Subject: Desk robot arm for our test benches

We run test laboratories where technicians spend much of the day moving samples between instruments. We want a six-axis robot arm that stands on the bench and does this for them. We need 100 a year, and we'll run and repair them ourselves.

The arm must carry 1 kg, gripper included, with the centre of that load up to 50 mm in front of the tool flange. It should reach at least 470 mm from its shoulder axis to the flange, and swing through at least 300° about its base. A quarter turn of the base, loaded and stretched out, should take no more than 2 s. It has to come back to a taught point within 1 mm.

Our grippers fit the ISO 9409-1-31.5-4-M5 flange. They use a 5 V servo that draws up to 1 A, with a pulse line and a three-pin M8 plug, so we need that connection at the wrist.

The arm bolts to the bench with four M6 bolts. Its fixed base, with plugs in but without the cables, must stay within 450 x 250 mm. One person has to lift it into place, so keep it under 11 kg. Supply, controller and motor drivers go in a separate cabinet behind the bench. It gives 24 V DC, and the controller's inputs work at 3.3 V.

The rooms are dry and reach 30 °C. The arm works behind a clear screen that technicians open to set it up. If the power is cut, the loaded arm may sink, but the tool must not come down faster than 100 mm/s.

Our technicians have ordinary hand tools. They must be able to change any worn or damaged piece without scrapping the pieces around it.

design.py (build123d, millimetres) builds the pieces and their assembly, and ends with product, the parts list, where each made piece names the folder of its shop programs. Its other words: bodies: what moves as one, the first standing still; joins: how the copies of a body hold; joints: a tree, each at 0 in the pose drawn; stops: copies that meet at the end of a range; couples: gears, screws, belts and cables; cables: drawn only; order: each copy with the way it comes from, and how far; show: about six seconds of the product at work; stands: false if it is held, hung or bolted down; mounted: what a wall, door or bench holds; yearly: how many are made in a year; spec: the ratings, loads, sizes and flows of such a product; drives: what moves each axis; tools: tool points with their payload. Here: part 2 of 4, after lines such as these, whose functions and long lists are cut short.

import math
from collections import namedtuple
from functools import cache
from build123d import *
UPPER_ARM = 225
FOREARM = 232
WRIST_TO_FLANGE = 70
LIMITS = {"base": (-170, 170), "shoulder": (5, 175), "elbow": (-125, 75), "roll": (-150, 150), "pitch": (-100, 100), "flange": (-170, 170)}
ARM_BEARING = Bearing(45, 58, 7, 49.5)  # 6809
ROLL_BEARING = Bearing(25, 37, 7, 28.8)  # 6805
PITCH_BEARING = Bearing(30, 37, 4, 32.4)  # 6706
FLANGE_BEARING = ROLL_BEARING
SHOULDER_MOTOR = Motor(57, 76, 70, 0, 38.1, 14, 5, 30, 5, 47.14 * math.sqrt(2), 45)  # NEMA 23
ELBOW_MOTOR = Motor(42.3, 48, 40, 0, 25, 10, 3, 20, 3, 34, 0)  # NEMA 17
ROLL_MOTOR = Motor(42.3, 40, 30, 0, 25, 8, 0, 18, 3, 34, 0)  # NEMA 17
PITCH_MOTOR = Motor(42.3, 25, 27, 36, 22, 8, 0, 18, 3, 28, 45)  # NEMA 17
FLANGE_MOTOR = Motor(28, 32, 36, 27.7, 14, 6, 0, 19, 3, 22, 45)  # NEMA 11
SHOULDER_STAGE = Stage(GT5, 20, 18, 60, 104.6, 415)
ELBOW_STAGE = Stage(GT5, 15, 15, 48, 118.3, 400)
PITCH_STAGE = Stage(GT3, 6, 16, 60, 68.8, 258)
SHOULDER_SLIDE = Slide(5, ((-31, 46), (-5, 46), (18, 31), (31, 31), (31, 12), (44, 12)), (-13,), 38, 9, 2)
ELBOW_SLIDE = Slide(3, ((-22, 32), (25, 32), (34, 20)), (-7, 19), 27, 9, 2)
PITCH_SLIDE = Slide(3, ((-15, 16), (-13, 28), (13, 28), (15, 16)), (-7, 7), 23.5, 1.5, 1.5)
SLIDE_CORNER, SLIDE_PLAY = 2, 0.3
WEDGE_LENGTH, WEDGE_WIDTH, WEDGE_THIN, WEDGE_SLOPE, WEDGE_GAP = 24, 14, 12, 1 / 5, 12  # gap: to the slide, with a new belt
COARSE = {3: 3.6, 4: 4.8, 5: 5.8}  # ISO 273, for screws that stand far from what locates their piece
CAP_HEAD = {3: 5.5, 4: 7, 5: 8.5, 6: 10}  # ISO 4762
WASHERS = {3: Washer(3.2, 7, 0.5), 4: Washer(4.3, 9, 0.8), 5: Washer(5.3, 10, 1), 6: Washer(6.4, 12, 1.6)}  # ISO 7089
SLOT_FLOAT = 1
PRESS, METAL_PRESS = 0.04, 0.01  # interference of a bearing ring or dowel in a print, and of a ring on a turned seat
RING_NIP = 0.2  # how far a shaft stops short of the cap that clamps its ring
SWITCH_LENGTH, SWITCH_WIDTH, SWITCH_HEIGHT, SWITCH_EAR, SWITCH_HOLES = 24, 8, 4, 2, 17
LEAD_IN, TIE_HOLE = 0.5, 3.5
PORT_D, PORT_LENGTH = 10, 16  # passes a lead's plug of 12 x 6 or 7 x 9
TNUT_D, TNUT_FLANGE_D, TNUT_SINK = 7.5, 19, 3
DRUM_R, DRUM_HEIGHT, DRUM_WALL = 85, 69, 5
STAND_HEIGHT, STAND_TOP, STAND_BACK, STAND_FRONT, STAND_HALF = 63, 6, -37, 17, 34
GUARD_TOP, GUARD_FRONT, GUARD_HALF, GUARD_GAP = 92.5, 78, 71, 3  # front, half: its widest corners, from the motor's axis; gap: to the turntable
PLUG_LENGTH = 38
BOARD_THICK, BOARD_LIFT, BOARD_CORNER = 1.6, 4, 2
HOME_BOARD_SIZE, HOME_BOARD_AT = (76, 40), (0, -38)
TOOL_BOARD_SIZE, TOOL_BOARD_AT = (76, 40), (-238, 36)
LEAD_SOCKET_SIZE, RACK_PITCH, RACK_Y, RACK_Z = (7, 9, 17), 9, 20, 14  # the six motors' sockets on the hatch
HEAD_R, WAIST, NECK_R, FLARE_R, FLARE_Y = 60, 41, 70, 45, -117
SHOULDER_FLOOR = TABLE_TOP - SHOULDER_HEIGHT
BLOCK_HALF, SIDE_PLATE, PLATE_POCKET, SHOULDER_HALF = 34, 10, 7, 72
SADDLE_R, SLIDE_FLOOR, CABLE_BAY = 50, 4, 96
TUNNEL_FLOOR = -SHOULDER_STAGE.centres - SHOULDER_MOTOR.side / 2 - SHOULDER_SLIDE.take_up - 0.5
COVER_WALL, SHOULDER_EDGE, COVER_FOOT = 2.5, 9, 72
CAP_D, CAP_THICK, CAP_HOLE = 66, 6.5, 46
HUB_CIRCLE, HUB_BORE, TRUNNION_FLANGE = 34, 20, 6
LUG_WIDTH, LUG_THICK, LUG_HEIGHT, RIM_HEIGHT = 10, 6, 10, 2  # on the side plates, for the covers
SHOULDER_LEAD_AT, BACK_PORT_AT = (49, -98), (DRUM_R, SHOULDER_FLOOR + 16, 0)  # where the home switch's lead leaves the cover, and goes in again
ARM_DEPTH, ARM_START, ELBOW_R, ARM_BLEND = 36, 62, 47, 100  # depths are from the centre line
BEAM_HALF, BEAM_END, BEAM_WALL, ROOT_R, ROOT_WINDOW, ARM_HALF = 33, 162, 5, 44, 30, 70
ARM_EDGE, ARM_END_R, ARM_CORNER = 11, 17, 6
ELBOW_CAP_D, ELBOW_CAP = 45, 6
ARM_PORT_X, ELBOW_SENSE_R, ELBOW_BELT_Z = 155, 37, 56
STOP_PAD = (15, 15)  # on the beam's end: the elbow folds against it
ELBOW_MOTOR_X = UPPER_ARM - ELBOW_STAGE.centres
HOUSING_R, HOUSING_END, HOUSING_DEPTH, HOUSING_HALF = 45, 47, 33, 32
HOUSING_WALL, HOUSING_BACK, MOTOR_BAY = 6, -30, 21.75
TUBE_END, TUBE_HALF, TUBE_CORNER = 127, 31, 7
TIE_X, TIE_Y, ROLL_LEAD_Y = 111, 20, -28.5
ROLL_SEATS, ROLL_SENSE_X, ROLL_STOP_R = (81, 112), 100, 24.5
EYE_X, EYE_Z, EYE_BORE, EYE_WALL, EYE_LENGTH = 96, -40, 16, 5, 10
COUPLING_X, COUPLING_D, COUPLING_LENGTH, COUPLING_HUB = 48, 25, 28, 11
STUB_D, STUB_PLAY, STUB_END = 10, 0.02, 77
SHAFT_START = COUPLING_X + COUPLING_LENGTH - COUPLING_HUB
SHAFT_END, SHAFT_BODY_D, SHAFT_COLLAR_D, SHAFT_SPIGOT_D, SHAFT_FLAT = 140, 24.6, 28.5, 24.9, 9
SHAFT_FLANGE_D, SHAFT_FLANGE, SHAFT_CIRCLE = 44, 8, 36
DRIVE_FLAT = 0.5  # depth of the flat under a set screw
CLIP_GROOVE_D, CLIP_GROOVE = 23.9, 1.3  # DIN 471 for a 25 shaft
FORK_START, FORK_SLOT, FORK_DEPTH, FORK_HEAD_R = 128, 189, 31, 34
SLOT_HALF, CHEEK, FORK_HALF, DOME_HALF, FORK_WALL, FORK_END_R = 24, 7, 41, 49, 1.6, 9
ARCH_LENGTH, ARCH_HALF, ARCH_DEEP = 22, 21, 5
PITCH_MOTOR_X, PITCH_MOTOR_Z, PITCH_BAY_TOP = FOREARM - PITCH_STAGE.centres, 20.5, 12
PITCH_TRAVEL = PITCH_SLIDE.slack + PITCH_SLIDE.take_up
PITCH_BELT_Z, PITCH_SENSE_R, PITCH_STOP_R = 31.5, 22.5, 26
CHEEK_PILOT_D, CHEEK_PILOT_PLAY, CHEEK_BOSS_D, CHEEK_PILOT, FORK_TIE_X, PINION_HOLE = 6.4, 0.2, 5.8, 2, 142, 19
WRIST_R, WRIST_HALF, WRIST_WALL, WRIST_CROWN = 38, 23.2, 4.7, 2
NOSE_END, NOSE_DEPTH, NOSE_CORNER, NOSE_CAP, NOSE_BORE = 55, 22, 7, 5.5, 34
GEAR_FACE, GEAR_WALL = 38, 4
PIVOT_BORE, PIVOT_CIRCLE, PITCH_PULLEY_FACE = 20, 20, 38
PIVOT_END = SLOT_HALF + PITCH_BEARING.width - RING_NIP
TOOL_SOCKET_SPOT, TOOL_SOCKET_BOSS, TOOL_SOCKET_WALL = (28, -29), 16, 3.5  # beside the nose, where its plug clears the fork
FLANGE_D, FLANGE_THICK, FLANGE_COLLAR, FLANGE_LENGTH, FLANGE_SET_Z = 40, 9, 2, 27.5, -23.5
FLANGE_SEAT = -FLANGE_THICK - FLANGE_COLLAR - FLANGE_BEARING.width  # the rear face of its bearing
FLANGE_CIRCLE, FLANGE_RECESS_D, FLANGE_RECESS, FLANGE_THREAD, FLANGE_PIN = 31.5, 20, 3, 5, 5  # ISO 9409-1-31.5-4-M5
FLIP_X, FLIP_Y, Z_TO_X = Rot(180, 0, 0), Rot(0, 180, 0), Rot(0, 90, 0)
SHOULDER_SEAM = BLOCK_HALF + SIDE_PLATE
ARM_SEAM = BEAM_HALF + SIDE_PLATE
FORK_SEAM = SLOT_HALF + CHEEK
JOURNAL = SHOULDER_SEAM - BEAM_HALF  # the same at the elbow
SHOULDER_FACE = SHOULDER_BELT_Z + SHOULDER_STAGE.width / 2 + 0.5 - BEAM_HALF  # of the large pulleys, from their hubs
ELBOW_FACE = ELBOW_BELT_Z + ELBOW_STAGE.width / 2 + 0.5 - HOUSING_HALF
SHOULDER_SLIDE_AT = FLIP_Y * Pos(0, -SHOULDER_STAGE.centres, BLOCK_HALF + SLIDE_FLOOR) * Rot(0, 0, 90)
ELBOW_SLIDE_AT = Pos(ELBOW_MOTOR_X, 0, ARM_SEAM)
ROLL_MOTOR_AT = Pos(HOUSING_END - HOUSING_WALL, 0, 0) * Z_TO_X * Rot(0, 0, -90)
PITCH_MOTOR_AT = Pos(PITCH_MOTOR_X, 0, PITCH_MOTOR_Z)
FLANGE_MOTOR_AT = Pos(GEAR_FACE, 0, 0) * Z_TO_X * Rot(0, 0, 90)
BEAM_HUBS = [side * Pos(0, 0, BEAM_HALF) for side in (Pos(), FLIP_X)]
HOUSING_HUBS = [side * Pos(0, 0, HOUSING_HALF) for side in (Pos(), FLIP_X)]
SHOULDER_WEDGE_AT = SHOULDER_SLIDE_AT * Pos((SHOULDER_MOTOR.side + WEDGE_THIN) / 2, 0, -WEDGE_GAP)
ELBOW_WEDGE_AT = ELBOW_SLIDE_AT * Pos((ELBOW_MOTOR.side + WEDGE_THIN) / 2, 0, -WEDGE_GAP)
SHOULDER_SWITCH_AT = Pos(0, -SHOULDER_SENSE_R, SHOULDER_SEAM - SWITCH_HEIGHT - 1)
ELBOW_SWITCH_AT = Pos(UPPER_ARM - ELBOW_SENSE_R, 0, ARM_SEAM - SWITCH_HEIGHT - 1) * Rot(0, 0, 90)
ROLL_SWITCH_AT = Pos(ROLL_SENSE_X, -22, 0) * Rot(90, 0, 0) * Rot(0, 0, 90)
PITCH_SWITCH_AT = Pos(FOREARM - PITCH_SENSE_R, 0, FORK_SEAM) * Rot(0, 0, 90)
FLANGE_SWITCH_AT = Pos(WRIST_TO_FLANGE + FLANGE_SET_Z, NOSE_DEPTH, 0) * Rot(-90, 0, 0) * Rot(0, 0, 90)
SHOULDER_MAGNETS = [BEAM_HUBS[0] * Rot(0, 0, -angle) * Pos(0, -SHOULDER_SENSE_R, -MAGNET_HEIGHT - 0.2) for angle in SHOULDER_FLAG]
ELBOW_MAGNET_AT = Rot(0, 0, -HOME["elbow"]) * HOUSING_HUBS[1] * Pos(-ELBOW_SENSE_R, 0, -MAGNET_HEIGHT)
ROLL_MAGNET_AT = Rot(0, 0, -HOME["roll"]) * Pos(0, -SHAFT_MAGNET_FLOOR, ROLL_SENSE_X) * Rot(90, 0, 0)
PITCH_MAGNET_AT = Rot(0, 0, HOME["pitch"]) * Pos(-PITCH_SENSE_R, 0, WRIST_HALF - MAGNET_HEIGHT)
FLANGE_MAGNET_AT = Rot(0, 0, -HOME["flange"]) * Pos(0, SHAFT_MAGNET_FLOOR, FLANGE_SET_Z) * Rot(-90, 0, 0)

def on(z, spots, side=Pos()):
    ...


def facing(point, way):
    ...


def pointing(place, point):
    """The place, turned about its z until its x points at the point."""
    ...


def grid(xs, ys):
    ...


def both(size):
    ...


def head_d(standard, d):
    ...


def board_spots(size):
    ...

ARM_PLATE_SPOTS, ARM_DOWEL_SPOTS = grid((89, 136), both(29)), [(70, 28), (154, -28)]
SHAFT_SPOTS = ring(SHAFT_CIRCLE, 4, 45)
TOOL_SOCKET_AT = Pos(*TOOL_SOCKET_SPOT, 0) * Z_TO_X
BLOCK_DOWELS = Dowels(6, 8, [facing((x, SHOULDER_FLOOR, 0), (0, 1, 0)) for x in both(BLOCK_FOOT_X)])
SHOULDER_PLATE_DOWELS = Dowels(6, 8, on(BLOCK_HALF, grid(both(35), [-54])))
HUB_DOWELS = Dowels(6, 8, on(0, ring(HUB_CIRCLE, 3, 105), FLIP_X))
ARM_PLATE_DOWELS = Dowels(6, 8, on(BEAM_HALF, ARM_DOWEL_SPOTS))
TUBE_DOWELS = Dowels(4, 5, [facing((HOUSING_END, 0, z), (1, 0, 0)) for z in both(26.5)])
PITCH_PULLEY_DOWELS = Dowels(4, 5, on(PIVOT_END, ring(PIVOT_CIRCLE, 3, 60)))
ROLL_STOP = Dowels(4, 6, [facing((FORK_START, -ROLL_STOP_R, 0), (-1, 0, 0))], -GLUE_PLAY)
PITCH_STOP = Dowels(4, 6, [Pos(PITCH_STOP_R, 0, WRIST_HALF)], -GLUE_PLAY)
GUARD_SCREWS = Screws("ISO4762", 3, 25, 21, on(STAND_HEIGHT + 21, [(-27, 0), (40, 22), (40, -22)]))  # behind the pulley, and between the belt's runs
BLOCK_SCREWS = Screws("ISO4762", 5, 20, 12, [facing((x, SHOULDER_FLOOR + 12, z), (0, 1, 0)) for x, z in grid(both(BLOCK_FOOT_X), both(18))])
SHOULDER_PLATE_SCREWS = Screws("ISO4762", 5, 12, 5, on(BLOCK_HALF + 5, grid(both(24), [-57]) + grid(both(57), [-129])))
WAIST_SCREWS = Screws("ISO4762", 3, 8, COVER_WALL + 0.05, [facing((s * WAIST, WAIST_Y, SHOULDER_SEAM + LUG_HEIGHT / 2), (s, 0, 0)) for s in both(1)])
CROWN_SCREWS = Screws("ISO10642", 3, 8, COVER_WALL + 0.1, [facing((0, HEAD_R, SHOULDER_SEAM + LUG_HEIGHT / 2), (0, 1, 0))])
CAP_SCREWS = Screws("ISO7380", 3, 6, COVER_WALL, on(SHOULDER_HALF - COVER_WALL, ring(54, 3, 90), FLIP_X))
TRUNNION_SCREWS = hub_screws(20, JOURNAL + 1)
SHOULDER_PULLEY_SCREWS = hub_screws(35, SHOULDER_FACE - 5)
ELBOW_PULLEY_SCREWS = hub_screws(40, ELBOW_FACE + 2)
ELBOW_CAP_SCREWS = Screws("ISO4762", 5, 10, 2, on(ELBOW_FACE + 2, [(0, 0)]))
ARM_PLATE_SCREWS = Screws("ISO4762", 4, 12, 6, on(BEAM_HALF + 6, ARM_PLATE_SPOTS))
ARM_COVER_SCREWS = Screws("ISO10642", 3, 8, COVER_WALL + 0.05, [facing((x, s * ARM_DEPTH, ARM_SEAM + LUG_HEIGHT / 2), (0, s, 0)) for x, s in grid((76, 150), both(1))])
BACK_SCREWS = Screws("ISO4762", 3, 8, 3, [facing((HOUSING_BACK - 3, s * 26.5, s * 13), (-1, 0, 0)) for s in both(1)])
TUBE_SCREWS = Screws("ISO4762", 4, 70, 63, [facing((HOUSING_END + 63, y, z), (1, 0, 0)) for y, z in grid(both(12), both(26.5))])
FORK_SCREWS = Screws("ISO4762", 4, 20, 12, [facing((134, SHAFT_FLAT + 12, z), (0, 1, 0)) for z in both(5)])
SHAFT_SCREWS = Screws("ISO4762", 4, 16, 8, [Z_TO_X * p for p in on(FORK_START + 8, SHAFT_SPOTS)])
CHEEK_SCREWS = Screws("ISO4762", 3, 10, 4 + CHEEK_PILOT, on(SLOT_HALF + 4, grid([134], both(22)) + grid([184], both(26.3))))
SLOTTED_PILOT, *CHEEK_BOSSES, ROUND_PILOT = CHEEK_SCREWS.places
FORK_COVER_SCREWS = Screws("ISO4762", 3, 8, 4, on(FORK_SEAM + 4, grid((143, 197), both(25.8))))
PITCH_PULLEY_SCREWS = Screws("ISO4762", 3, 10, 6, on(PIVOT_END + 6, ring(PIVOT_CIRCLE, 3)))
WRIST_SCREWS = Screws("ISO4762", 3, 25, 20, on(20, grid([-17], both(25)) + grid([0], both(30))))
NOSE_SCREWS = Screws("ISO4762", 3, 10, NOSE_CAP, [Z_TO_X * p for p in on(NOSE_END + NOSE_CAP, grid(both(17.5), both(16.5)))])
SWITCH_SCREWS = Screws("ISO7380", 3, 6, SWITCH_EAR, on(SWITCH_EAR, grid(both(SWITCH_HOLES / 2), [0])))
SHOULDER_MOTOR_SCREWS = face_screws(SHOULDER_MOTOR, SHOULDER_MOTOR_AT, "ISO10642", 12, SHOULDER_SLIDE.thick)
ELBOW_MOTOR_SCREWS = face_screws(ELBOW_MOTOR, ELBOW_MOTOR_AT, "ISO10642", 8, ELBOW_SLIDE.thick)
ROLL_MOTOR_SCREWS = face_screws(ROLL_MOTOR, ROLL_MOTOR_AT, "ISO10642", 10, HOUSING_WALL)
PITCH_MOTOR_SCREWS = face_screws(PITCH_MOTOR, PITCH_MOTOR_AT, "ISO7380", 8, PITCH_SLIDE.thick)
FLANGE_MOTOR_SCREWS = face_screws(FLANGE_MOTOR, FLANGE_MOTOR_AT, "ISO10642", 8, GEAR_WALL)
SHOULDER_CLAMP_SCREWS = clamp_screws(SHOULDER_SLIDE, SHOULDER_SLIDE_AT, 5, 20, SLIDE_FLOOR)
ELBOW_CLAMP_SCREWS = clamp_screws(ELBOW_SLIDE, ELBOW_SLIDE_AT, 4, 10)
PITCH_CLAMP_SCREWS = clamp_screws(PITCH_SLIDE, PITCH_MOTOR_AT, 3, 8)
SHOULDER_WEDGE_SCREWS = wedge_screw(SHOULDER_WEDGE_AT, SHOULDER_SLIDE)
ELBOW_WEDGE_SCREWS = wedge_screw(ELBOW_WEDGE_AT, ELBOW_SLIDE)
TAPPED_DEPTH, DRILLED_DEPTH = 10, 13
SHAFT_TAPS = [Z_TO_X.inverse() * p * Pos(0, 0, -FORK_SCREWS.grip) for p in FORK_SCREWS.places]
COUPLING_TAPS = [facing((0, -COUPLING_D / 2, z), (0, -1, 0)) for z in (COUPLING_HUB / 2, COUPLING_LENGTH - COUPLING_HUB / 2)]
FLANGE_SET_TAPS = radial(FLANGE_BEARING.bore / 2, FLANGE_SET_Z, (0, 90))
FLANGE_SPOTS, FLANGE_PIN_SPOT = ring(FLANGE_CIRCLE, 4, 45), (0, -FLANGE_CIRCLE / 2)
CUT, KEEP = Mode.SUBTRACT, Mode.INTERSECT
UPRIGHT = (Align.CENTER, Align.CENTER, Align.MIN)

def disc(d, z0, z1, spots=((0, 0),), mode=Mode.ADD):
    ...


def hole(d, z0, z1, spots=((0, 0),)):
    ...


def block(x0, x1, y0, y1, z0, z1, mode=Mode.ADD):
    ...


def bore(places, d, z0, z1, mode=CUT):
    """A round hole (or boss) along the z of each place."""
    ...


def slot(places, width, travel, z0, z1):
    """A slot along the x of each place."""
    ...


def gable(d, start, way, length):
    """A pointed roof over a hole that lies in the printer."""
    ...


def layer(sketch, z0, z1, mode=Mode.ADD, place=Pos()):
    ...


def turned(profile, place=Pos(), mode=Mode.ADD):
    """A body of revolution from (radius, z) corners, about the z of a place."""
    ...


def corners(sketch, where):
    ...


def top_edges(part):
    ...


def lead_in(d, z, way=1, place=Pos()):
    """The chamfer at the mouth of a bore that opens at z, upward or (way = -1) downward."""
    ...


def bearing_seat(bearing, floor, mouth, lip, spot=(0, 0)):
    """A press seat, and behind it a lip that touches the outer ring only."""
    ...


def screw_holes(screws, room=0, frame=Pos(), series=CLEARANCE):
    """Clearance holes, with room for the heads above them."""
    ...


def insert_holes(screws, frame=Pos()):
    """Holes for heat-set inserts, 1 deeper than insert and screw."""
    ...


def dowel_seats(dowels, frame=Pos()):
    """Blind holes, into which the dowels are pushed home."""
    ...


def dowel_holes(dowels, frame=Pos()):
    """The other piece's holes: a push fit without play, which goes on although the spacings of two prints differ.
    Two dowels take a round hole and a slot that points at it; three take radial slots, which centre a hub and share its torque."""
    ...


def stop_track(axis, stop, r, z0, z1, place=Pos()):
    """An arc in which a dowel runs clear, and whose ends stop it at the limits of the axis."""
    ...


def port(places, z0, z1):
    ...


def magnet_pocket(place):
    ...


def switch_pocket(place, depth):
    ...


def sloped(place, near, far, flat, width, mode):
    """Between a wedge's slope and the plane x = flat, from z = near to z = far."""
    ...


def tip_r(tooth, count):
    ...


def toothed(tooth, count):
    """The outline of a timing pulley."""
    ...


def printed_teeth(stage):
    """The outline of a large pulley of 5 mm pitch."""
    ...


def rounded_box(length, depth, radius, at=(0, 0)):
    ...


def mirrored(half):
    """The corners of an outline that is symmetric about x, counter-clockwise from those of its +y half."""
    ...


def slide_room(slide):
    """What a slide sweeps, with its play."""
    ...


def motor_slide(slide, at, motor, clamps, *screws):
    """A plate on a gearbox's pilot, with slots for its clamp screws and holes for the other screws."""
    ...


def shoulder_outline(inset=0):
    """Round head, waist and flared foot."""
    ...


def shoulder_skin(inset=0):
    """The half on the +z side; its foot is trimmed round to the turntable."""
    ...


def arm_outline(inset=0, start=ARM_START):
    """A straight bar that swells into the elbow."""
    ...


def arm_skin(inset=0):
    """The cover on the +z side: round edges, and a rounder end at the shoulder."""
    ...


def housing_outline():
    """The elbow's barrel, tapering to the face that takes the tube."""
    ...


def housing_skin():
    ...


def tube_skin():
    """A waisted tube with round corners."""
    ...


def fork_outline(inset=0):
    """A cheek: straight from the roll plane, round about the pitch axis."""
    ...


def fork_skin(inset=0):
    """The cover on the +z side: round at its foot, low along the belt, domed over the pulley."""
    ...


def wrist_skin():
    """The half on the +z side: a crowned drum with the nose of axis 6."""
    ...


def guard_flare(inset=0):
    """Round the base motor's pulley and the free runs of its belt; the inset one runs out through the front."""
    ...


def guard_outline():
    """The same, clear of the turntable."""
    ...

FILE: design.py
def make_belt_guard():
    """A hood on the motor stand, over the pulley and the free runs of the base belt."""
    with BuildPart() as guard:
        layer(guard_outline(), STAND_HEIGHT, GUARD_TOP)
        layer(guard_flare(COVER_WALL), STAND_HEIGHT, GUARD_TOP - COVER_WALL, CUT)
        bore(GUARD_SCREWS.places, 10, -GUARD_SCREWS.grip, 7, Mode.ADD)  # a post for each screw
        screw_holes(GUARD_SCREWS, room=GUARD_TOP - STAND_HEIGHT)
    return guard.part


def bare_board(size):
    with BuildPart() as board:
        with BuildSketch():
            RectangleRounded(*size, BOARD_CORNER)
            with Locations(*board_spots(size)):
                Circle(3.2 / 2, mode=CUT)
        extrude(amount=BOARD_THICK)
    return board.part


def make_home_board():
    """Feeds and filters the six home switches."""
    return bare_board(HOME_BOARD_SIZE)


def make_tool_board():
    """The 5 V supply and the signal terminal of a gripper's servo."""
    return bare_board(TOOL_BOARD_SIZE)


# ================================================================ shoulder
def make_belt_wedge():
    """Its screw draws it in between a gearbox and a ramp, which tightens the belt and keeps it tight."""
    with BuildPart() as wedge:
        sloped(Pos(), 0, -WEDGE_LENGTH, -WEDGE_THIN / 2, WEDGE_WIDTH, Mode.ADD)
        hole(SHOULDER_WEDGE_SCREWS.d + 1, -WEDGE_LENGTH, 0)
    return wedge.part


def make_shoulder_slide():
    return motor_slide(SHOULDER_SLIDE, SHOULDER_SLIDE_AT, SHOULDER_MOTOR, SHOULDER_CLAMP_SCREWS, SHOULDER_MOTOR_SCREWS, SHOULDER_WEDGE_SCREWS)


def wedge_window(place):
    """Lets a wedge through a side plate."""
    layer(rounded_box(WEDGE_THIN + 2 * WEDGE_LENGTH * WEDGE_SLOPE + 1, WEDGE_WIDTH + 2, 1.5), -2 * SHOULDER_HALF, 2 * SHOULDER_HALF, CUT, place)


def motor_tunnel(bottom=TUNNEL_FLOOR, bay=0):
    """Room for the shoulder's gearbox to slide, and beside it a bay for the cables."""
    with BuildSketch() as tunnel:
        top = -SHOULDER_STAGE.centres + SHOULDER_MOTOR.side / 2 + SHOULDER_SLIDE.slack + 0.5
        with Locations((0, bottom)):
            Rectangle(SHOULDER_MOTOR.side + 2 * SLIDE_PLAY, top - bottom, align=(Align.CENTER, Align.MIN))
            if bay:
                Rectangle(bay, FLARE_Y + 4 - bottom, align=(Align.CENTER, Align.MIN))
        fillet(corners(tunnel, lambda x, y: y > bottom + 1), 1.5)
    return tunnel.sketch


def make_shoulder_block():
    """Stands on the turntable between the side plates, and holds the shoulder's drive; its two horns stop the arm."""
    with BuildPart() as body:
        layer(shoulder_outline(), -BLOCK_HALF, BLOCK_HALF)
        bore([Rot(-90, 0, 0) * Rot(0, 0, 90)], 2 * DRUM_R, SHOULDER_FLOOR, 0, KEEP)
        with BuildSketch():  # the saddle, and the arm at each of its limits
            Circle(SADDLE_R)
            for limit in LIMITS["shoulder"]:
                Rectangle(DRUM_R, 2 * ARM_DEPTH, align=(Align.MIN, Align.CENTER), rotation=limit)
        extrude(amount=BLOCK_HALF, both=True, mode=CUT)
        layer(motor_tunnel(), -BLOCK_HALF, BLOCK_HALF, CUT)
        layer(motor_tunnel(SHOULDER_FLOOR, CABLE_BAY), -10, BLOCK_HALF, CUT)
        sloped(SHOULDER_WEDGE_AT, WEDGE_GAP - SLIDE_FLOOR, WEDGE_GAP - SLIDE_FLOOR - 2 * BLOCK_HALF, -WEDGE_THIN / 2, WEDGE_WIDTH + 1, CUT)  # the wedge's ramp
        insert_holes(SHOULDER_CLAMP_SCREWS)
        screw_holes(BLOCK_SCREWS, room=30, series=COARSE)
        dowel_holes(BLOCK_DOWELS)
        for side in (Pos(), FLIP_Y):
            insert_holes(SHOULDER_PLATE_SCREWS, side)
            dowel_seats(SHOULDER_PLATE_DOWELS, side)
        port([Pos(BACK_PORT_AT) * Z_TO_X], -40, 1)  # the two leads that loop behind
        gable(PORT_D, Vector(BACK_PORT_AT) + (0, 0, (PORT_LENGTH - PORT_D) / 2), (-1, 0, 0), 40)
        for place in BLOCK_SCREWS.places:
            gable(CAP_HEAD[BLOCK_SCREWS.d] + 0.8, place.position, (0, 1, 0), 30)
    return body.part


def cover_rim(r, spot, turn):
    """A low half ring that locates a cover."""
    with BuildSketch() as rim:
        Circle(r - COVER_WALL - 0.2)
        Circle(r - COVER_WALL - 2.2, mode=CUT)
        Rectangle(2 * r, r, align=(Align.CENTER, Align.MAX), mode=CUT)
    return Pos(*spot) * Rot(0, 0, turn) * rim.sketch


def lug(screws, seam):
    """Behind each of a cover's screws, a lug for its insert."""
    for place in screws.places:
        way = place.z_axis.direction
        middle = place.position - way * (screws.grip + LUG_THICK / 2)
        with Locations((middle.X, middle.Y, seam)):
            Box(*((LUG_THICK, LUG_WIDTH) if abs(way.X) > 0.5 else (LUG_WIDTH, LUG_THICK)), LUG_HEIGHT, align=UPRIGHT)


@cache
def side_plate():
    """One is dowelled to each side of the block, with a bearing of axis 2."""
    with BuildPart() as plate:
        add(shoulder_skin())
        block(-DRUM_R, DRUM_R, SHOULDER_FLOOR + 0.3, HEAD_R + 1, BLOCK_HALF, SHOULDER_SEAM, KEEP)
        layer(cover_rim(HEAD_R, (0, 0), 0), SHOULDER_SEAM, SHOULDER_SEAM + RIM_HEIGHT)
        lug(WAIST_SCREWS, SHOULDER_SEAM)
        lug(CROWN_SCREWS, SHOULDER_SEAM)
        turned([(HEAD_R - COVER_WALL - 0.05, SHOULDER_SEAM), (HEAD_R - 1, SHOULDER_SEAM), (HEAD_R - 1, SHOULDER_HALF), (HEAD_R - COVER_WALL - 0.05, SHOULDER_HALF)], mode=CUT)
        bearing_seat(ARM_BEARING, SHOULDER_SEAM - ARM_BEARING.width, SHOULDER_SEAM, BLOCK_HALF)
        layer(motor_tunnel(), BLOCK_HALF, SHOULDER_SEAM, CUT)
        wedge_window(SHOULDER_WEDGE_AT)
        with BuildSketch(Plane.XY.offset(SHOULDER_SEAM)):  # pockets between ribs
            Circle(HEAD_R - COVER_WALL - 3.5)
            Circle(ARM_BEARING.outside / 2 + 5, mode=CUT)
            for angle in both(25):
                Rectangle(2 * HEAD_R, 5, rotation=angle, mode=CUT)
            Rectangle(LUG_WIDTH + 4, 2 * HEAD_R, mode=CUT)
            Rectangle(SWITCH_LENGTH + 8, HEAD_R, align=(Align.CENTER, Align.MAX), mode=CUT)
        extrude(amount=-PLATE_POCKET, mode=CUT)
        screw_holes(SHOULDER_PLATE_SCREWS, room=5, series=COARSE)
        dowel_holes(SHOULDER_PLATE_DOWELS)
        insert_holes(WAIST_SCREWS)
        insert_holes(CROWN_SCREWS)
    return plate.part


def make_shoulder_plate():
    """On the motor's side, with the cables' way and the home switch."""
    with BuildPart() as plate:
        add(side_plate())
        layer(motor_tunnel(bay=CABLE_BAY), BLOCK_HALF, SHOULDER_SEAM, CUT)
        switch_pocket(SHOULDER_SWITCH_AT, SWITCH_HEIGHT + 1)
    return plate.part


def make_shoulder_drive_plate():
    """On the belt's side, with a pocket that guides the slide."""
    with BuildPart() as plate:
        add(side_plate())
        layer(slide_room(SHOULDER_SLIDE), 0, SIDE_PLATE - SLIDE_FLOOR, CUT, FLIP_Y * SHOULDER_SLIDE_AT)
        screw_holes(SHOULDER_CLAMP_SCREWS, frame=FLIP_Y, series=COARSE)
    return plate.part


@cache
def shoulder_cover():
    with BuildPart() as cover:
        add(shoulder_skin())
        add(shoulder_skin(COVER_WALL), mode=CUT)
        block(-COVER_FOOT, COVER_FOOT, SHOULDER_FLOOR + 0.3, HEAD_R + 1, SHOULDER_SEAM, SHOULDER_HALF + 1, KEEP)
        hole(CAP_HOLE, SHOULDER_SEAM, SHOULDER_HALF)
        screw_holes(CAP_SCREWS)
        screw_holes(WAIST_SCREWS)
        screw_holes(CROWN_SCREWS)
    return cover.part


def make_shoulder_motor_cover():
    """The shoulder motor stands out through this side."""
    side, travel = SHOULDER_MOTOR.side, SHOULDER_SLIDE.take_up
    middle = -SHOULDER_STAGE.centres - travel / 2
    with BuildPart() as cover:
        add(shoulder_cover())
        layer(rounded_box(side + 2, side + 2 + travel, 1.5, (0, middle)), SHOULDER_SEAM, SHOULDER_HALF, CUT)
        layer(rounded_box(10, 14 + travel, 1, (side / 2, middle)), SHOULDER_SEAM, SHOULDER_HALF, CUT)  # passes the motor's plug
        with Locations(Pos(*SHOULDER_LEAD_AT, SHOULDER_SEAM) * Rot(0, 0, 35)):  # a notch for the home switch's lead
            Box(12, 4, 8, align=UPRIGHT, mode=CUT)
    return cover.part


def make_shoulder_belt_cover():
    with BuildPart() as cover:
        add(shoulder_cover())
    return cover.part


def make_shoulder_cap():
    top, r = SHOULDER_HALF + CAP_THICK, CAP_D / 2
    with BuildPart() as cap:
        turned([(0, top), (r - 2.5, top), (r, top - 2.5), (r, SHOULDER_HALF), (CAP_HOLE / 2 - 0.2, SHOULDER_HALF), (CAP_HOLE / 2 - 0.2, SHOULDER_HALF - 2),
                (CAP_HOLE / 2 - 2.2, SHOULDER_HALF - 2), (CAP_HOLE / 2 - 2.2, top - 2), (0, top - 2)])
        insert_holes(CAP_SCREWS)
    return cap.part


def journal(top):
    """Pressed into a 6809 bearing's inner ring, up to a shoulder, and dowelled to the link behind."""
    seat, land = (ARM_BEARING.bore + PRESS) / 2, ARM_BEARING.land / 2
    turned([(0, 0), (seat - LEAD_IN, 0), (seat, LEAD_IN), (seat, JOURNAL), (land, JOURNAL), (land, top), (0, top)])
    dowel_seats(HUB_DOWELS)


def make_trunnion():
    with BuildPart() as trunnion:
        journal(JOURNAL + TRUNNION_FLANGE)
        hole(HUB_BORE, 0, JOURNAL + TRUNNION_FLANGE)
        lead_in(HUB_BORE, JOURNAL + TRUNNION_FLANGE)
        screw_holes(TRUNNION_SCREWS, room=TRUNNION_FLANGE)
    return trunnion.part


@cache
def joint_pulley(stage, face):
    """Without a flange, so that the belt slides on from the side; the motor's pulley guides it."""
    teeth, r = face - stage.width - 1, tip_r(stage.tooth, stage.large)
    with BuildPart() as pulley:
        layer(printed_teeth(stage), teeth, face)
        hole(2 * r - 14, teeth, face - 6)
        journal(face)
        with BuildSketch(Plane.XY.offset(teeth)):
            with PolarLocations(ARM_BEARING.land / 2 - 1, 6, start_angle=15):
                Rectangle(r - ARM_BEARING.land / 2 - 5, 4, align=(Align.MIN, Align.CENTER))
        extrude(amount=face - teeth - 1)
    return pulley.part


def make_shoulder_pulley():
    with BuildPart() as pulley:
        add(joint_pulley(SHOULDER_STAGE, SHOULDER_FACE))
        hole(HUB_BORE, 0, SHOULDER_FACE)
        screw_holes(SHOULDER_PULLEY_SCREWS, room=5)
    return pulley.part


# ================================================================ upper arm
def hub_holes(place, screws):
    insert_holes(screws, place)
    dowel_holes(HUB_DOWELS, place)


def make_arm_beam():
    """The upper arm's spine: a round root between the shoulder's plates, and a bay for the elbow's drive."""
    with BuildPart() as beam:
        with BuildSketch() as outline:
            Circle(ROOT_R)
            Rectangle(BEAM_END, 2 * ARM_DEPTH, align=(Align.MIN, Align.CENTER))
            fillet(corners(outline, lambda x, y: 0 < x < ROOT_R), 30)
            fillet(corners(outline, lambda x, y: x > BEAM_END - 1), ARM_CORNER)
            Circle(HUB_BORE / 2, mode=CUT)
            with Locations((BEAM_END, -2)):
                Rectangle(*STOP_PAD, align=(Align.MIN, Align.MAX))
            add(Pos(UPPER_ARM, 0) * Rot(0, 0, LIMITS["elbow"][0]) * housing_outline(), mode=CUT)
            fillet(outline.vertices().sort_by(Axis.X)[-1], 1)
        extrude(amount=BEAM_HALF, both=True)
        with BuildSketch() as windows:
            add(rounded_box(ROOT_WINDOW, 2 * (ARM_DEPTH - BEAM_WALL) - 2, 8, (ARM_BEARING.land / 2 + ROOT_WINDOW / 2, 0)))
            add(rounded_box(BEAM_END - ARM_START - 2 * BEAM_WALL, 2 * (ARM_DEPTH - BEAM_WALL), 3, ((BEAM_END + ARM_START) / 2, 0)))
            with Locations(*ARM_PLATE_SPOTS, *mirrored(ARM_DOWEL_SPOTS)):
                RectangleRounded(12, 12, 3, mode=CUT)
        extrude(amount=BEAM_HALF, both=True, mode=CUT)
        with BuildSketch(Plane.YZ):  # cable way, gabled so that it prints without support
            Polygon((-9, -8), (0, -17), (9, -8), (9, 8), (0, 17), (-9, 8), align=None)
        extrude(amount=ARM_START + 10, mode=CUT)
        sloped(ELBOW_WEDGE_AT, WEDGE_GAP - SIDE_PLATE, -WEDGE_LENGTH - 5, BEAM_END - ELBOW_WEDGE_AT.position.X, WEDGE_WIDTH, Mode.ADD)  # the wedge's ramp
        for place in BEAM_HUBS:
            hub_holes(place, TRUNNION_SCREWS)
        for side in (Pos(), FLIP_X):
            insert_holes(ARM_PLATE_SCREWS, side)
            dowel_seats(ARM_PLATE_DOWELS, side)
        for place in SHOULDER_MAGNETS:
            magnet_pocket(place)
    return beam.part


@cache
def arm_plate():
    """One is dowelled to each side of the beam, with a bearing of axis 3."""
    side, slack, take_up = ELBOW_MOTOR.side + 2 * SLIDE_PLAY, ELBOW_SLIDE.slack, ELBOW_SLIDE.take_up
    with BuildPart() as plate:
        layer(arm_outline(), BEAM_HALF, ARM_SEAM)
        layer(cover_rim(ELBOW_R, (UPPER_ARM, 0), -90), ARM_SEAM, ARM_SEAM + RIM_HEIGHT)
        lug(ARM_COVER_SCREWS, ARM_SEAM)
        bearing_seat(ARM_BEARING, ARM_SEAM - ARM_BEARING.width, ARM_SEAM, BEAM_HALF, (UPPER_ARM, 0))
        layer(rounded_box(28, 44, 4, (166, 0)), ARM_SEAM - PLATE_POCKET, ARM_SEAM, CUT)
        layer(rounded_box(side + slack + take_up, side, 2, (ELBOW_MOTOR_X + (slack - take_up) / 2, 0)), BEAM_HALF, ARM_SEAM, CUT)  # the elbow's drive slides in it
        wedge_window(ELBOW_WEDGE_AT)
        screw_holes(ARM_PLATE_SCREWS, room=4, series=COARSE)
        dowel_holes(ARM_PLATE_DOWELS)
        insert_holes(ARM_COVER_SCREWS)
    return plate.part


def make_arm_drive_plate():
    with BuildPart() as plate:
        add(arm_plate())
        insert_holes(ELBOW_CLAMP_SCREWS)
    return plate.part


def make_elbow_slide():
    return motor_slide(ELBOW_SLIDE, ELBOW_SLIDE_AT, ELBOW_MOTOR, ELBOW_CLAMP_SCREWS, ELBOW_MOTOR_SCREWS, ELBOW_WEDGE_SCREWS)


def make_arm_cable_plate():
    with BuildPart() as plate:
        add(arm_plate())
        layer(rounded_box(24, 40, 3, (ELBOW_MOTOR_X - 26, 0)), BEAM_HALF, ARM_SEAM, CUT)  # the cables, and the motor's plug
        switch_pocket(ELBOW_SWITCH_AT, SWITCH_HEIGHT + 1)
    return plate.part


@cache
def arm_cover():
    with BuildPart() as cover:
        add(arm_skin())
        add(arm_skin(COVER_WALL), mode=CUT)
        screw_holes(ARM_COVER_SCREWS)
    return cover.part


def make_arm_belt_cover():
    """Closed over the motor's pulley; the elbow's hub stands flush in the round hole."""
    with BuildPart() as cover:
        add(arm_cover())
        hole(ELBOW_CAP_D + 2, ARM_SEAM, ARM_HALF, [(UPPER_ARM, 0)])
    return cover.part


def cable_port(x, width, travel, z0, z1):
    """A slot for cables, open to the rim at its full width, so that the cover comes off past them."""
    slot([Pos(x, 0, 0)], width, travel, z0, z1)
    block(x + (travel - width) / 2, x + (travel + width) / 2, 0, ELBOW_R, z0, z1, CUT)


def make_arm_cable_cover():
    with BuildPart() as cover:
        add(arm_cover())
        cable_port(ARM_PORT_X, 11, 17, ARM_SEAM, ARM_HALF)  # too narrow for a finger
        hole(TIE_HOLE, ARM_SEAM, ARM_HALF, grid([ARM_PORT_X - 21], both(10)))  # a tie holds the bundle
        slot([p * Rot(0, 0, 90) for p in on(0, grid([ELBOW_MOTOR_X + 8 * k for k in range(-2, 3)], [0]))], 3.5, 30, ARM_SEAM, ARM_HALF)  # vents over the motor
    return cover.part


def make_elbow_pulley():
    with BuildPart() as pulley:
        add(joint_pulley(ELBOW_STAGE, ELBOW_FACE))
        screw_holes(ELBOW_PULLEY_SCREWS)
        insert_holes(ELBOW_CAP_SCREWS)
    return pulley.part


def make_elbow_cap():
    with BuildPart() as cap:
        disc(ELBOW_CAP_D, ELBOW_FACE, ELBOW_FACE + ELBOW_CAP)
        chamfer(top_edges(cap), LEAD_IN)
        screw_holes(ELBOW_PULLEY_SCREWS, room=ELBOW_CAP)
        screw_holes(ELBOW_CAP_SCREWS, room=ELBOW_CAP)
    return cap.part


# ================================================================ forearm
def make_elbow_housing():
    """The roll drive goes in from behind, and is screwed to the front wall."""
    front, back = HOUSING_END - HOUSING_WALL, -HOUSING_R - 1
    upper = [(front, HOUSING_DEPTH - 6), (10, HOUSING_R - 7), (-8, HOUSING_R - 7), (-25, MOTOR_BAY), (HOUSING_BACK, MOTOR_BAY), (HOUSING_BACK, HOUSING_R), (back, HOUSING_R)]
    with BuildPart() as housing:
        add(housing_skin())
        with BuildSketch():
            Polygon(*upper, *[(x, -y) for x, y in reversed(upper)], align=None)
        extrude(amount=MOTOR_BAY, both=True, mode=CUT)
        block(HOUSING_BACK, 0, -27, 0, -7, 7, CUT)  # passes the motor's plug
        block(HOUSING_END - 25, HOUSING_END, -HOUSING_R, ROLL_LEAD_Y + 2.5, -4, 4, CUT)  # passes the motor's lead with its plug
        bore([ROLL_MOTOR_AT], ROLL_MOTOR.pilot + 0.3, 0, HOUSING_WALL)
        screw_holes(ROLL_MOTOR_SCREWS)
        for place in HOUSING_HUBS:
            hub_holes(place, TRUNNION_SCREWS)
        insert_holes(TUBE_SCREWS)
        dowel_seats(TUBE_DOWELS)
        insert_holes(BACK_SCREWS)
        magnet_pocket(ELBOW_MAGNET_AT)
    return housing.part


def make_elbow_back():
    with BuildPart() as back:
        disc(2 * HOUSING_R, 0.2 - MOTOR_BAY, MOTOR_BAY - 0.2)
        block(-HOUSING_R, HOUSING_BACK, 2 - HOUSING_DEPTH, HOUSING_DEPTH - 2, -MOTOR_BAY, MOTOR_BAY, KEEP)
        slot([Pos(HOUSING_BACK, 0, z) * Rot(0, -90, 0) * Rot(0, 0, 90) for z in (-12, -4, 4, 12)], 3.5, 30, 0, HOUSING_R)  # vents
        screw_holes(BACK_SCREWS, room=10)
    return back.part

def make_forearm_tube():
    """Carries the two bearings of axis 4, and the track of its stop."""
    rear, front = ROLL_SEATS
    seat, lip, recess = (ROLL_BEARING.outside - PRESS) / 2, (ROLL_BEARING.outside + ROLL_BEARING.land) / 4 + 0.4, SHAFT_FLANGE_D / 2 + 0.5
    floor, mouth = rear + ROLL_BEARING.width, front + ROLL_BEARING.width
    with BuildPart() as tube:
        add(tube_skin())
        with BuildSketch(Plane.XY.offset(EYE_Z)):  # an eye along the axis for the wrist's cables, round at both mouths
            with Locations((EYE_X, (EYE_BORE + EYE_WALL) / 2)):
                SlotOverall(EYE_LENGTH, EYE_WALL)
        revolve(axis=Axis((0, 0, EYE_Z), (1, 0, 0)))
        turned([(0, HOUSING_END), (seat + LEAD_IN, HOUSING_END), (seat + LEAD_IN, rear - 1), (seat, rear), (seat, floor), (lip, floor), (lip, front),
                (seat, front), (seat, mouth - LEAD_IN), (seat + LEAD_IN, mouth), (recess, mouth), (recess, TUBE_END), (0, TUBE_END)], Z_TO_X, CUT)
        stop_track("roll", ROLL_STOP, ROLL_STOP_R, TUBE_END - 3.5, TUBE_END, Z_TO_X * Rot(0, 0, -90))
        screw_holes(TUBE_SCREWS, room=TUBE_END - HOUSING_END, series=COARSE)
        dowel_holes(TUBE_DOWELS)
        layer(rounded_box(7, 16, 1, (COUPLING_X + COUPLING_TAPS[1].position.Z, 0)), -TUBE_HALF, 0, CUT)  # reaches the coupling's set screw
        switch_pocket(ROLL_SWITCH_AT, TUBE_HALF)
        hole(TIE_HOLE, TUBE_HALF - 10, TUBE_HALF, grid([TIE_X], both(TIE_Y)))  # for ties round the corners, to hold a tool's hose
        bore([facing((TIE_X, s * TIE_Y, TUBE_HALF - 9), (0, s, 0)) for s in both(1)], TIE_HOLE, -1, 12)
    return tube.part


def roll_shaft_profile():
    """Radius and z from the motor's end: a stub for the coupling, two bearing seats, relieved between, a collar and the fork's flange."""
    (rear, front), width = ROLL_SEATS, ROLL_BEARING.width
    stub, body, seat, collar, rim = (d / 2 for d in (STUB_D - STUB_PLAY, SHAFT_BODY_D, ROLL_BEARING.bore + METAL_PRESS, SHAFT_COLLAR_D, SHAFT_FLANGE_D))
    back = FORK_START - SHAFT_FLANGE
    return [(stub - LEAD_IN, SHAFT_START), (stub, SHAFT_START + LEAD_IN), (stub, STUB_END), (seat - LEAD_IN, STUB_END), (seat, STUB_END + LEAD_IN), (seat, rear + width), (body, rear + width + 1),
            (body, front - 1), (seat, front), (seat, front + width), (collar, front + width), (collar, back), (rim - LEAD_IN, back), (rim, back + LEAD_IN), (rim, FORK_START)]


def clip_groove(bearing_face):
    with BuildSketch(Plane.XY.offset(bearing_face)) as groove:
        Circle(SHAFT_COLLAR_D / 2)
        Circle(CLIP_GROOVE_D / 2, mode=CUT)
    extrude(groove.sketch, -CLIP_GROOVE, mode=CUT)


def make_roll_shaft():
    seat, spigot = ROLL_BEARING.bore / 2, SHAFT_SPIGOT_D / 2
    with BuildPart() as shaft:
        turned([(0, SHAFT_START), *roll_shaft_profile(), (spigot, FORK_START), (spigot, SHAFT_END - LEAD_IN), (spigot - LEAD_IN, SHAFT_END), (0, SHAFT_END)])
        clip_groove(ROLL_SEATS[0])
        block(-seat, seat, -seat, DRIVE_FLAT - STUB_D / 2, SHAFT_START, SHAFT_START + COUPLING_HUB, CUT)
        block(-seat, seat, SHAFT_FLAT, seat, FORK_START, SHAFT_END, CUT)
        bore(SHAFT_TAPS, 4, -TAPPED_DEPTH, 0)
        bore(SHAFT_TAPS, 3.3, -DRILLED_DEPTH, 0)
        hole(SHAFT_SCREWS.d, FORK_START - SHAFT_FLANGE, FORK_START, SHAFT_SPOTS)
        magnet_pocket(ROLL_MAGNET_AT)
    return shaft.part


# ================================================================ fork and wrist
def make_fork_foot():
    """Screwed to the roll shaft's flange and to the flat of its spigot; holds the pitch drive between the cheeks."""
    half, seat = (PITCH_MOTOR.side + PITCH_TRAVEL) / 2, CHEEK_PILOT_D + CHEEK_PILOT_PLAY
    with BuildPart() as foot:
        block(FORK_START, FORK_SLOT, -FORK_DEPTH, FORK_DEPTH, -SLOT_HALF, SLOT_HALF)
        block(PITCH_MOTOR_X - half, PITCH_MOTOR_X + half, -MOTOR_BAY, MOTOR_BAY, -SLOT_HALF, PITCH_BAY_TOP, CUT)
        slot([Pos(PITCH_MOTOR_X, 0, 0)], PITCH_MOTOR.barrel + 1, PITCH_TRAVEL, PITCH_BAY_TOP, SLOT_HALF)
        layer(slide_room(PITCH_SLIDE), 0, SLOT_HALF - PITCH_MOTOR_Z, CUT, PITCH_MOTOR_AT)
        with BuildSketch(Plane.YZ.offset(FORK_START)):
            Circle(SHAFT_SPIGOT_D / 2 + 0.1)
            with Locations((SHAFT_FLAT, 0)):
                Rectangle(SHAFT_SPIGOT_D, SHAFT_SPIGOT_D, align=(Align.MIN, Align.CENTER), mode=CUT)
        extrude(amount=SHAFT_END - FORK_START + 1, mode=CUT)
        with BuildSketch(Plane.XZ.offset(-FORK_DEPTH).shift_origin((FORK_START, FORK_DEPTH, 0))):
            Ellipse(ARCH_LENGTH, ARCH_HALF)
        extrude(amount=ARCH_DEEP, mode=CUT)
        screw_holes(FORK_SCREWS, room=FORK_DEPTH)
        screw_holes(SHAFT_SCREWS, room=FORK_SLOT - FORK_START)  # on through the far wall, for the key and for a draught
        dowel_seats(ROLL_STOP)
        insert_holes(PITCH_CLAMP_SCREWS)
        slot([Pos(PITCH_MOTOR_X, -MOTOR_BAY, z) * Rot(90, 0, 0) for z in (-16, -8, 0, 8)], 3.5, 26, 0, FORK_DEPTH)  # vents
        for side in (Pos(), FLIP_X):
            bore([side * p for p in (ROUND_PILOT, *CHEEK_BOSSES)], seat, -CHEEK_SCREWS.grip, 0)
            slot([side * pointing(SLOTTED_PILOT, ROUND_PILOT.position)], seat, SLOT_FLOAT, -CHEEK_SCREWS.grip, 0)
            insert_holes(CHEEK_SCREWS, side)
    return foot.part


def make_pitch_slide():
    return motor_slide(PITCH_SLIDE, PITCH_MOTOR_AT, PITCH_MOTOR, PITCH_CLAMP_SCREWS, PITCH_MOTOR_SCREWS)


@cache
def fork_cheek():
    """Pilots round two of its screws locate it on the foot, in a hole and a slot; the bosses round the other two stand clear."""
    with BuildPart() as cheek:
        layer(fork_outline(), SLOT_HALF, FORK_SEAM)
        tip = 0.2 - CHEEK_SCREWS.grip
        for r, places in ((CHEEK_PILOT_D / 2, (ROUND_PILOT, SLOTTED_PILOT)), (CHEEK_BOSS_D / 2, CHEEK_BOSSES)):
            for place in places:
                turned([(0, tip), (r - 0.3, tip), (r, tip + 0.3), (r, 0), (0, 0)], place)
        bearing_seat(PITCH_BEARING, SLOT_HALF + PITCH_BEARING.width, SLOT_HALF, FORK_SEAM, (FOREARM, 0))
        screw_holes(CHEEK_SCREWS, room=CHEEK, series=COARSE)
        slot([pointing(SLOTTED_PILOT, ROUND_PILOT.position)], COARSE[CHEEK_SCREWS.d], SLOT_FLOAT / 2, tip, 0)  # the far screw floats with its pilot
        insert_holes(FORK_COVER_SCREWS)
    return cheek.part


def make_fork_belt_cheek():
    """The slide's clamp screws are reached through it, and the wrist's stop runs in it."""
    with BuildPart() as cheek:
        add(fork_cheek())
        slot([PITCH_MOTOR_AT], PINION_HOLE, PITCH_TRAVEL, 0, FORK_SEAM)
        slot([PITCH_MOTOR_AT], PITCH_MOTOR.circle + 7, PITCH_TRAVEL, 0, PITCH_SLIDE.thick + 2.5)  # the heads of the gearbox's screws
        bore(PITCH_CLAMP_SCREWS.places, WASHERS[3].outside + 0.8, -1, CHEEK)
        stop_track("pitch", PITCH_STOP, PITCH_STOP_R, SLOT_HALF, SLOT_HALF + 3.6, Pos(FOREARM, 0, 0))
    return cheek.part


def make_fork_cable_cheek():
    """The pitch motor comes out through its window."""
    with BuildPart() as cheek:
        add(fork_cheek())
        layer(rounded_box(PITCH_MOTOR.side + PITCH_TRAVEL + 0.5, 2 * MOTOR_BAY, 2, (PITCH_MOTOR_X, 0)), SLOT_HALF, FORK_SEAM, CUT)
        layer(rounded_box(16, 14, 1, (PITCH_MOTOR_X + PITCH_MOTOR.side / 2, 0)), SLOT_HALF, FORK_SEAM, CUT)  # the motor's plug
        insert_holes(SWITCH_SCREWS, PITCH_SWITCH_AT)
    return cheek.part


@cache
def fork_cover():
    with BuildPart() as cover:
        add(fork_skin(FORK_WALL))
        bore(FORK_COVER_SCREWS.places, 9.5, -FORK_COVER_SCREWS.grip, DOME_HALF)  # leaves a post for each screw
    with BuildPart() as shell:
        add(fork_skin())
        add(cover.part, mode=CUT)
        screw_holes(FORK_COVER_SCREWS, room=DOME_HALF)
    return shell.part


def make_fork_belt_cover():
    with BuildPart() as cover:
        add(fork_cover())
    return cover.part


def make_fork_cable_cover():
    with BuildPart() as cover:
        add(fork_cover())
        cable_port(FOREARM - 3, 11, 7, FORK_SEAM, DOME_HALF)
        cable_port(PITCH_MOTOR_X + 16, 8, 14, FORK_SEAM, DOME_HALF)
        slot([Pos(PITCH_MOTOR_X - 6 * k, 0, 0) * Rot(0, 0, 90) for k in range(3)], 3, 30, FORK_SEAM, DOME_HALF)  # vents over the motor
        hole(TIE_HOLE, FORK_SEAM, DOME_HALF, grid([FORK_TIE_X], both(7)))  # a tie holds the bundle
    return cover.part


def make_pitch_pulley():
    """Dowelled to the wrist's pivot, it clamps the inner ring; without a flange, so that the belt slides on."""
    with BuildPart() as pulley:
        layer(toothed(PITCH_STAGE.tooth, PITCH_STAGE.large), PITCH_BELT_Z, PITCH_PULLEY_FACE)
        disc(PITCH_BEARING.land, PIVOT_END + RING_NIP, PITCH_BELT_Z)
        dowel_holes(PITCH_PULLEY_DOWELS)
        screw_holes(PITCH_PULLEY_SCREWS, room=PITCH_PULLEY_FACE)
    return pulley.part


def wrist_half(side, pivot_end):
    """A shell round the flange's drive and bearing, with a pivot that runs in a 6706 bearing; side turns the wrist into this half's frame."""
    socket, switch_at = side * TOOL_SOCKET_AT, side * FLANGE_SWITCH_AT
    seat, land, bearing = (PITCH_BEARING.bore + PRESS) / 2, PITCH_BEARING.land / 2, WRIST_TO_FLANGE + FLANGE_SEAT
    with BuildPart() as room:
        disc(2 * (WRIST_R - 4), 0, WRIST_HALF - WRIST_WALL)
        bore([FLANGE_MOTOR_AT], FLANGE_MOTOR.barrel + 4, -GEAR_FACE, 0, Mode.ADD)
        block(-31, -22, -19, 19, 0, 6.5)  # the motor's plug
        bore(WRIST_SCREWS.places, 9, -WRIST_HALF, WRIST_HALF)  # leaves a post for each screw
    with BuildPart() as half:
        add(wrist_skin())
        bore([socket], TOOL_SOCKET_BOSS, -20, 0, Mode.ADD)
        split(bisect_by=Plane.XY)
        add(room.part, mode=CUT)
        turned([(0, WRIST_HALF), (land, WRIST_HALF), (land, SLOT_HALF), (seat, SLOT_HALF), (seat, pivot_end - LEAD_IN), (seat - LEAD_IN, pivot_end), (0, pivot_end)])
        bore([FLANGE_MOTOR_AT], FLANGE_MOTOR.pilot + 0.2, 0, GEAR_WALL)
        bore([Z_TO_X], NOSE_BORE, GEAR_FACE + GEAR_WALL, bearing)
        bore([Z_TO_X], FLANGE_BEARING.outside, bearing, NOSE_END)
        lead_in(FLANGE_BEARING.outside, NOSE_END, place=Z_TO_X)
        screw_holes(FLANGE_MOTOR_SCREWS)
        insert_holes(NOSE_SCREWS)
        insert_holes(SWITCH_SCREWS, switch_at)
        bore([side * Pos(WRIST_TO_FLANGE, 0, 0) * Z_TO_X * p for p in FLANGE_SET_TAPS], 4.5, 0, WRIST_HALF)  # for the flange's set screws
        bore([side * Pos(0, NOSE_DEPTH + 2.5, 0) * Z_TO_X], 3.5, 20, WRIST_R)  # the switch's lead is laid into the seam
        bore([socket], 11.5, 0, 8)
        bore([socket], 8.3, -TOOL_SOCKET_WALL, 0)
        bore([socket], 12.4, -14, -TOOL_SOCKET_WALL)  # the socket's nut
    return half.part


def make_wrist_drive_half():
    with BuildPart() as half:
        add(wrist_half(Pos(), PIVOT_END))
        bore(PITCH_STOP.places, 9, -PITCH_STOP.held - 2, 0, Mode.ADD)
        dowel_seats(PITCH_STOP)
        dowel_seats(PITCH_PULLEY_DOWELS)
        insert_holes(PITCH_PULLEY_SCREWS)
        insert_holes(WRIST_SCREWS, FLIP_X)
    return half.part


def make_wrist_cable_half():
    r, roof = PIVOT_BORE / 2, WRIST_HALF - WRIST_WALL
    with BuildPart() as half:
        add(wrist_half(FLIP_X, FORK_SEAM - 0.5))
        turned([(0, roof), (r + 3, roof), (r, roof + 3), (r, FORK_SEAM), (0, FORK_SEAM)], mode=CUT)
        screw_holes(WRIST_SCREWS, room=4)
        magnet_pocket(PITCH_MAGNET_AT)
    return half.part


def make_nose_cap():
    """Shuts the flange's bearing in against the nose; its z runs along axis 6 from the wrist centre."""
    with BuildPart() as cap:
        layer(rounded_box(2 * WRIST_HALF, 2 * NOSE_DEPTH, NOSE_CORNER), NOSE_END, NOSE_END + NOSE_CAP)
        chamfer(top_edges(cap), LEAD_IN)
        bearing_seat(FLANGE_BEARING, WRIST_TO_FLANGE + FLANGE_SEAT + FLANGE_BEARING.width, NOSE_END, NOSE_END + NOSE_CAP)
        screw_holes(NOSE_SCREWS, frame=Z_TO_X.inverse())
    return cap.part


def tool_flange_profile():
    """Radius and z from the hub's end: the bearing's seat, its collar and the disc."""
    seat, collar, r, shoulder = (FLANGE_BEARING.bore + METAL_PRESS) / 2, SHAFT_COLLAR_D / 2, FLANGE_D / 2, -FLANGE_THICK - FLANGE_COLLAR
    return [(seat - LEAD_IN, -FLANGE_LENGTH), (seat, LEAD_IN - FLANGE_LENGTH), (seat, shoulder), (collar, shoulder), (collar, -FLANGE_THICK), (r - LEAD_IN, -FLANGE_THICK), (r, LEAD_IN - FLANGE_THICK)]


def make_tool_flange():
    """ISO 9409-1-31.5-4-M5: its face is z = 0. A circlip holds it in its 6805 bearing, which carries the tool."""
    r, shoulder = FLANGE_D / 2, -FLANGE_THICK - FLANGE_COLLAR
    with BuildPart() as flange:
        turned([(0, -FLANGE_LENGTH), *tool_flange_profile(), (r, -LEAD_IN), (r - LEAD_IN, 0), (0, 0)])
        clip_groove(FLANGE_SEAT)
        hole(FLANGE_MOTOR.shaft, -FLANGE_LENGTH, 0)
        lead_in(FLANGE_MOTOR.shaft, -FLANGE_LENGTH, -1)
        hole(FLANGE_RECESS_D, -FLANGE_RECESS, 0)
        lead_in(FLANGE_RECESS_D, 0)
        lead_in(FLANGE_MOTOR.shaft, -FLANGE_RECESS)
        for d, spots in ((FLANGE_THREAD, FLANGE_SPOTS), (FLANGE_PIN, [FLANGE_PIN_SPOT])):
            hole(d, shoulder, 0, spots)
            for place in on(0, spots):
                lead_in(d, 0, place=place)
        bore(FLANGE_SET_TAPS, 4, -FLANGE_BEARING.bore / 2, 1)
        magnet_pocket(FLANGE_MAGNET_AT)
    return flange.part


# ================================================================ bought parts
def hex_socket(size, top, depth):
    with BuildSketch(Plane.XY.offset(top)) as socket:
        RegularPolygon(size / 2, 6, major_radius=False)
    extrude(socket.sketch, -depth, mode=CUT)


def screw(standard, d, length):
    r, head = d / 2, head_d(standard, d) / 2
    shank = [(0, -length), (0.77 * r, -length), (r, 0.12 * d - length)]
    with BuildPart() as part:
        if standard == "ISO4762":
            turned([*shank, (r, 0), (head, 0), (head, 0.9 * d), (head - 0.1 * d, d), (0, d)])
            hex_socket(0.8 * d, d, 0.55 * d)
        elif standard == "ISO7380":
            turned([*shank, (r, 0), (head, 0), (head, 0.08 * d), (0.8 * head, 0.33 * d), (0.42 * head, 0.55 * d), (0, 0.55 * d)])
            hex_socket(0.62 * d, 0.55 * d, 0.35 * d)
        elif standard == "ISO10642":
            turned([*shank, (r, r - head), (head, 0), (0, 0)])
            hex_socket(0.62 * d, 0, 0.36 * d)
        else:
            turned([*shank, (r, 0), (0, 0)])
            hex_socket(0.5 * d, 0, 1.5)
    return part.part


def sleeve(inside, outside, z0, z1):
    with BuildPart() as part:
        disc(outside, z0, z1)
        hole(inside, z0, z1)
    return part.part


def pin(d, length, lead):
    with BuildPart() as part:
        disc(d, 0, length)
        chamfer(part.edges().filter_by(GeomType.CIRCLE), lead)
    return part.part


def nut(d, flats, height):
    with BuildPart() as part:
        with BuildSketch():
            RegularPolygon(flats / 2, 6, major_radius=False)
            Circle(d / 2, mode=CUT)
        extrude(amount=height)
    return part.part


def t_nut():
    with BuildPart() as part:
        disc(TNUT_FLANGE_D, 0, 1.5)
        disc(TNUT_D, -9, 0)
        hole(6, -9, 1.5)
    return part.part


def circlip():
    with BuildPart() as part:
        with BuildSketch():
            with Locations((0, -0.6)):
                Circle(14.2)
            with Locations(*grid(both(3), [14.2])):
                Circle(2.2)
                Circle(1, mode=CUT)
            Circle(CLIP_GROOVE_D / 2, mode=CUT)
            Rectangle(1.4, 20, align=(Align.CENTER, Align.MIN), mode=CUT)
        extrude(amount=1.2)
    return part.part


def home_switch():
    with BuildPart() as part:
        layer(rounded_box(SWITCH_LENGTH, SWITCH_WIDTH, 2), 0, SWITCH_EAR)
        layer(rounded_box(10, SWITCH_WIDTH, 1), 0, SWITCH_HEIGHT)
        screw_holes(SWITCH_SCREWS)
    return part.part


def panel_socket():
    with BuildPart() as part:
        turned([(0, -12), (10, -12), (10, 0), (12, 0), (12, 2), (10, 2), (10, 9), (7.6, 9), (7.6, 3), (0, 3)])
    return part.part


def cable_plug():
    with BuildPart() as part:
        turned([(0, 3), (7.5, 3), (7.5, 9.5), (10, 9.5), (10, 2), (12, 2), (12, 13), (9.5, 14), (9.5, 28), (6.5, 34), (6.5, PLUG_LENGTH), (0, PLUG_LENGTH)])
    return part.part


def tool_socket():
    with BuildPart() as part:
        turned([(0, -8), (4, -8), (4, 0), (5, 0), (5, 2), (4, 2), (4, 6), (2.8, 6), (2.8, 1), (0, 1)])
    return part.part


def lead_socket():
    """Its mouth is z = 0."""
    wide, high, long = LEAD_SOCKET_SIZE
    with BuildPart() as part:
        block(-wide / 2, wide / 2, -high / 2, high / 2, -long, 0)
        with Locations(*grid(both(1.5), both(1.5))):
            Box(2.4, 2.4, long / 2, align=(Align.CENTER, Align.CENTER, Align.MAX), mode=CUT)
    return part.part


def coupling():  # hubs and sliding disc are drawn as one
    far = COUPLING_LENGTH - COUPLING_HUB
    with BuildPart() as part:
        disc(COUPLING_D, 0, COUPLING_HUB)
        disc(COUPLING_D - 1, COUPLING_HUB, far)
        disc(COUPLING_D, far, COUPLING_LENGTH)
        hole(ROLL_MOTOR.shaft, 0, COUPLING_HUB + 0.5)
        hole(STUB_D, far - 0.5, COUPLING_LENGTH)
        bore(COUPLING_TAPS, 4, -COUPLING_D / 2, 0)
    return part.part
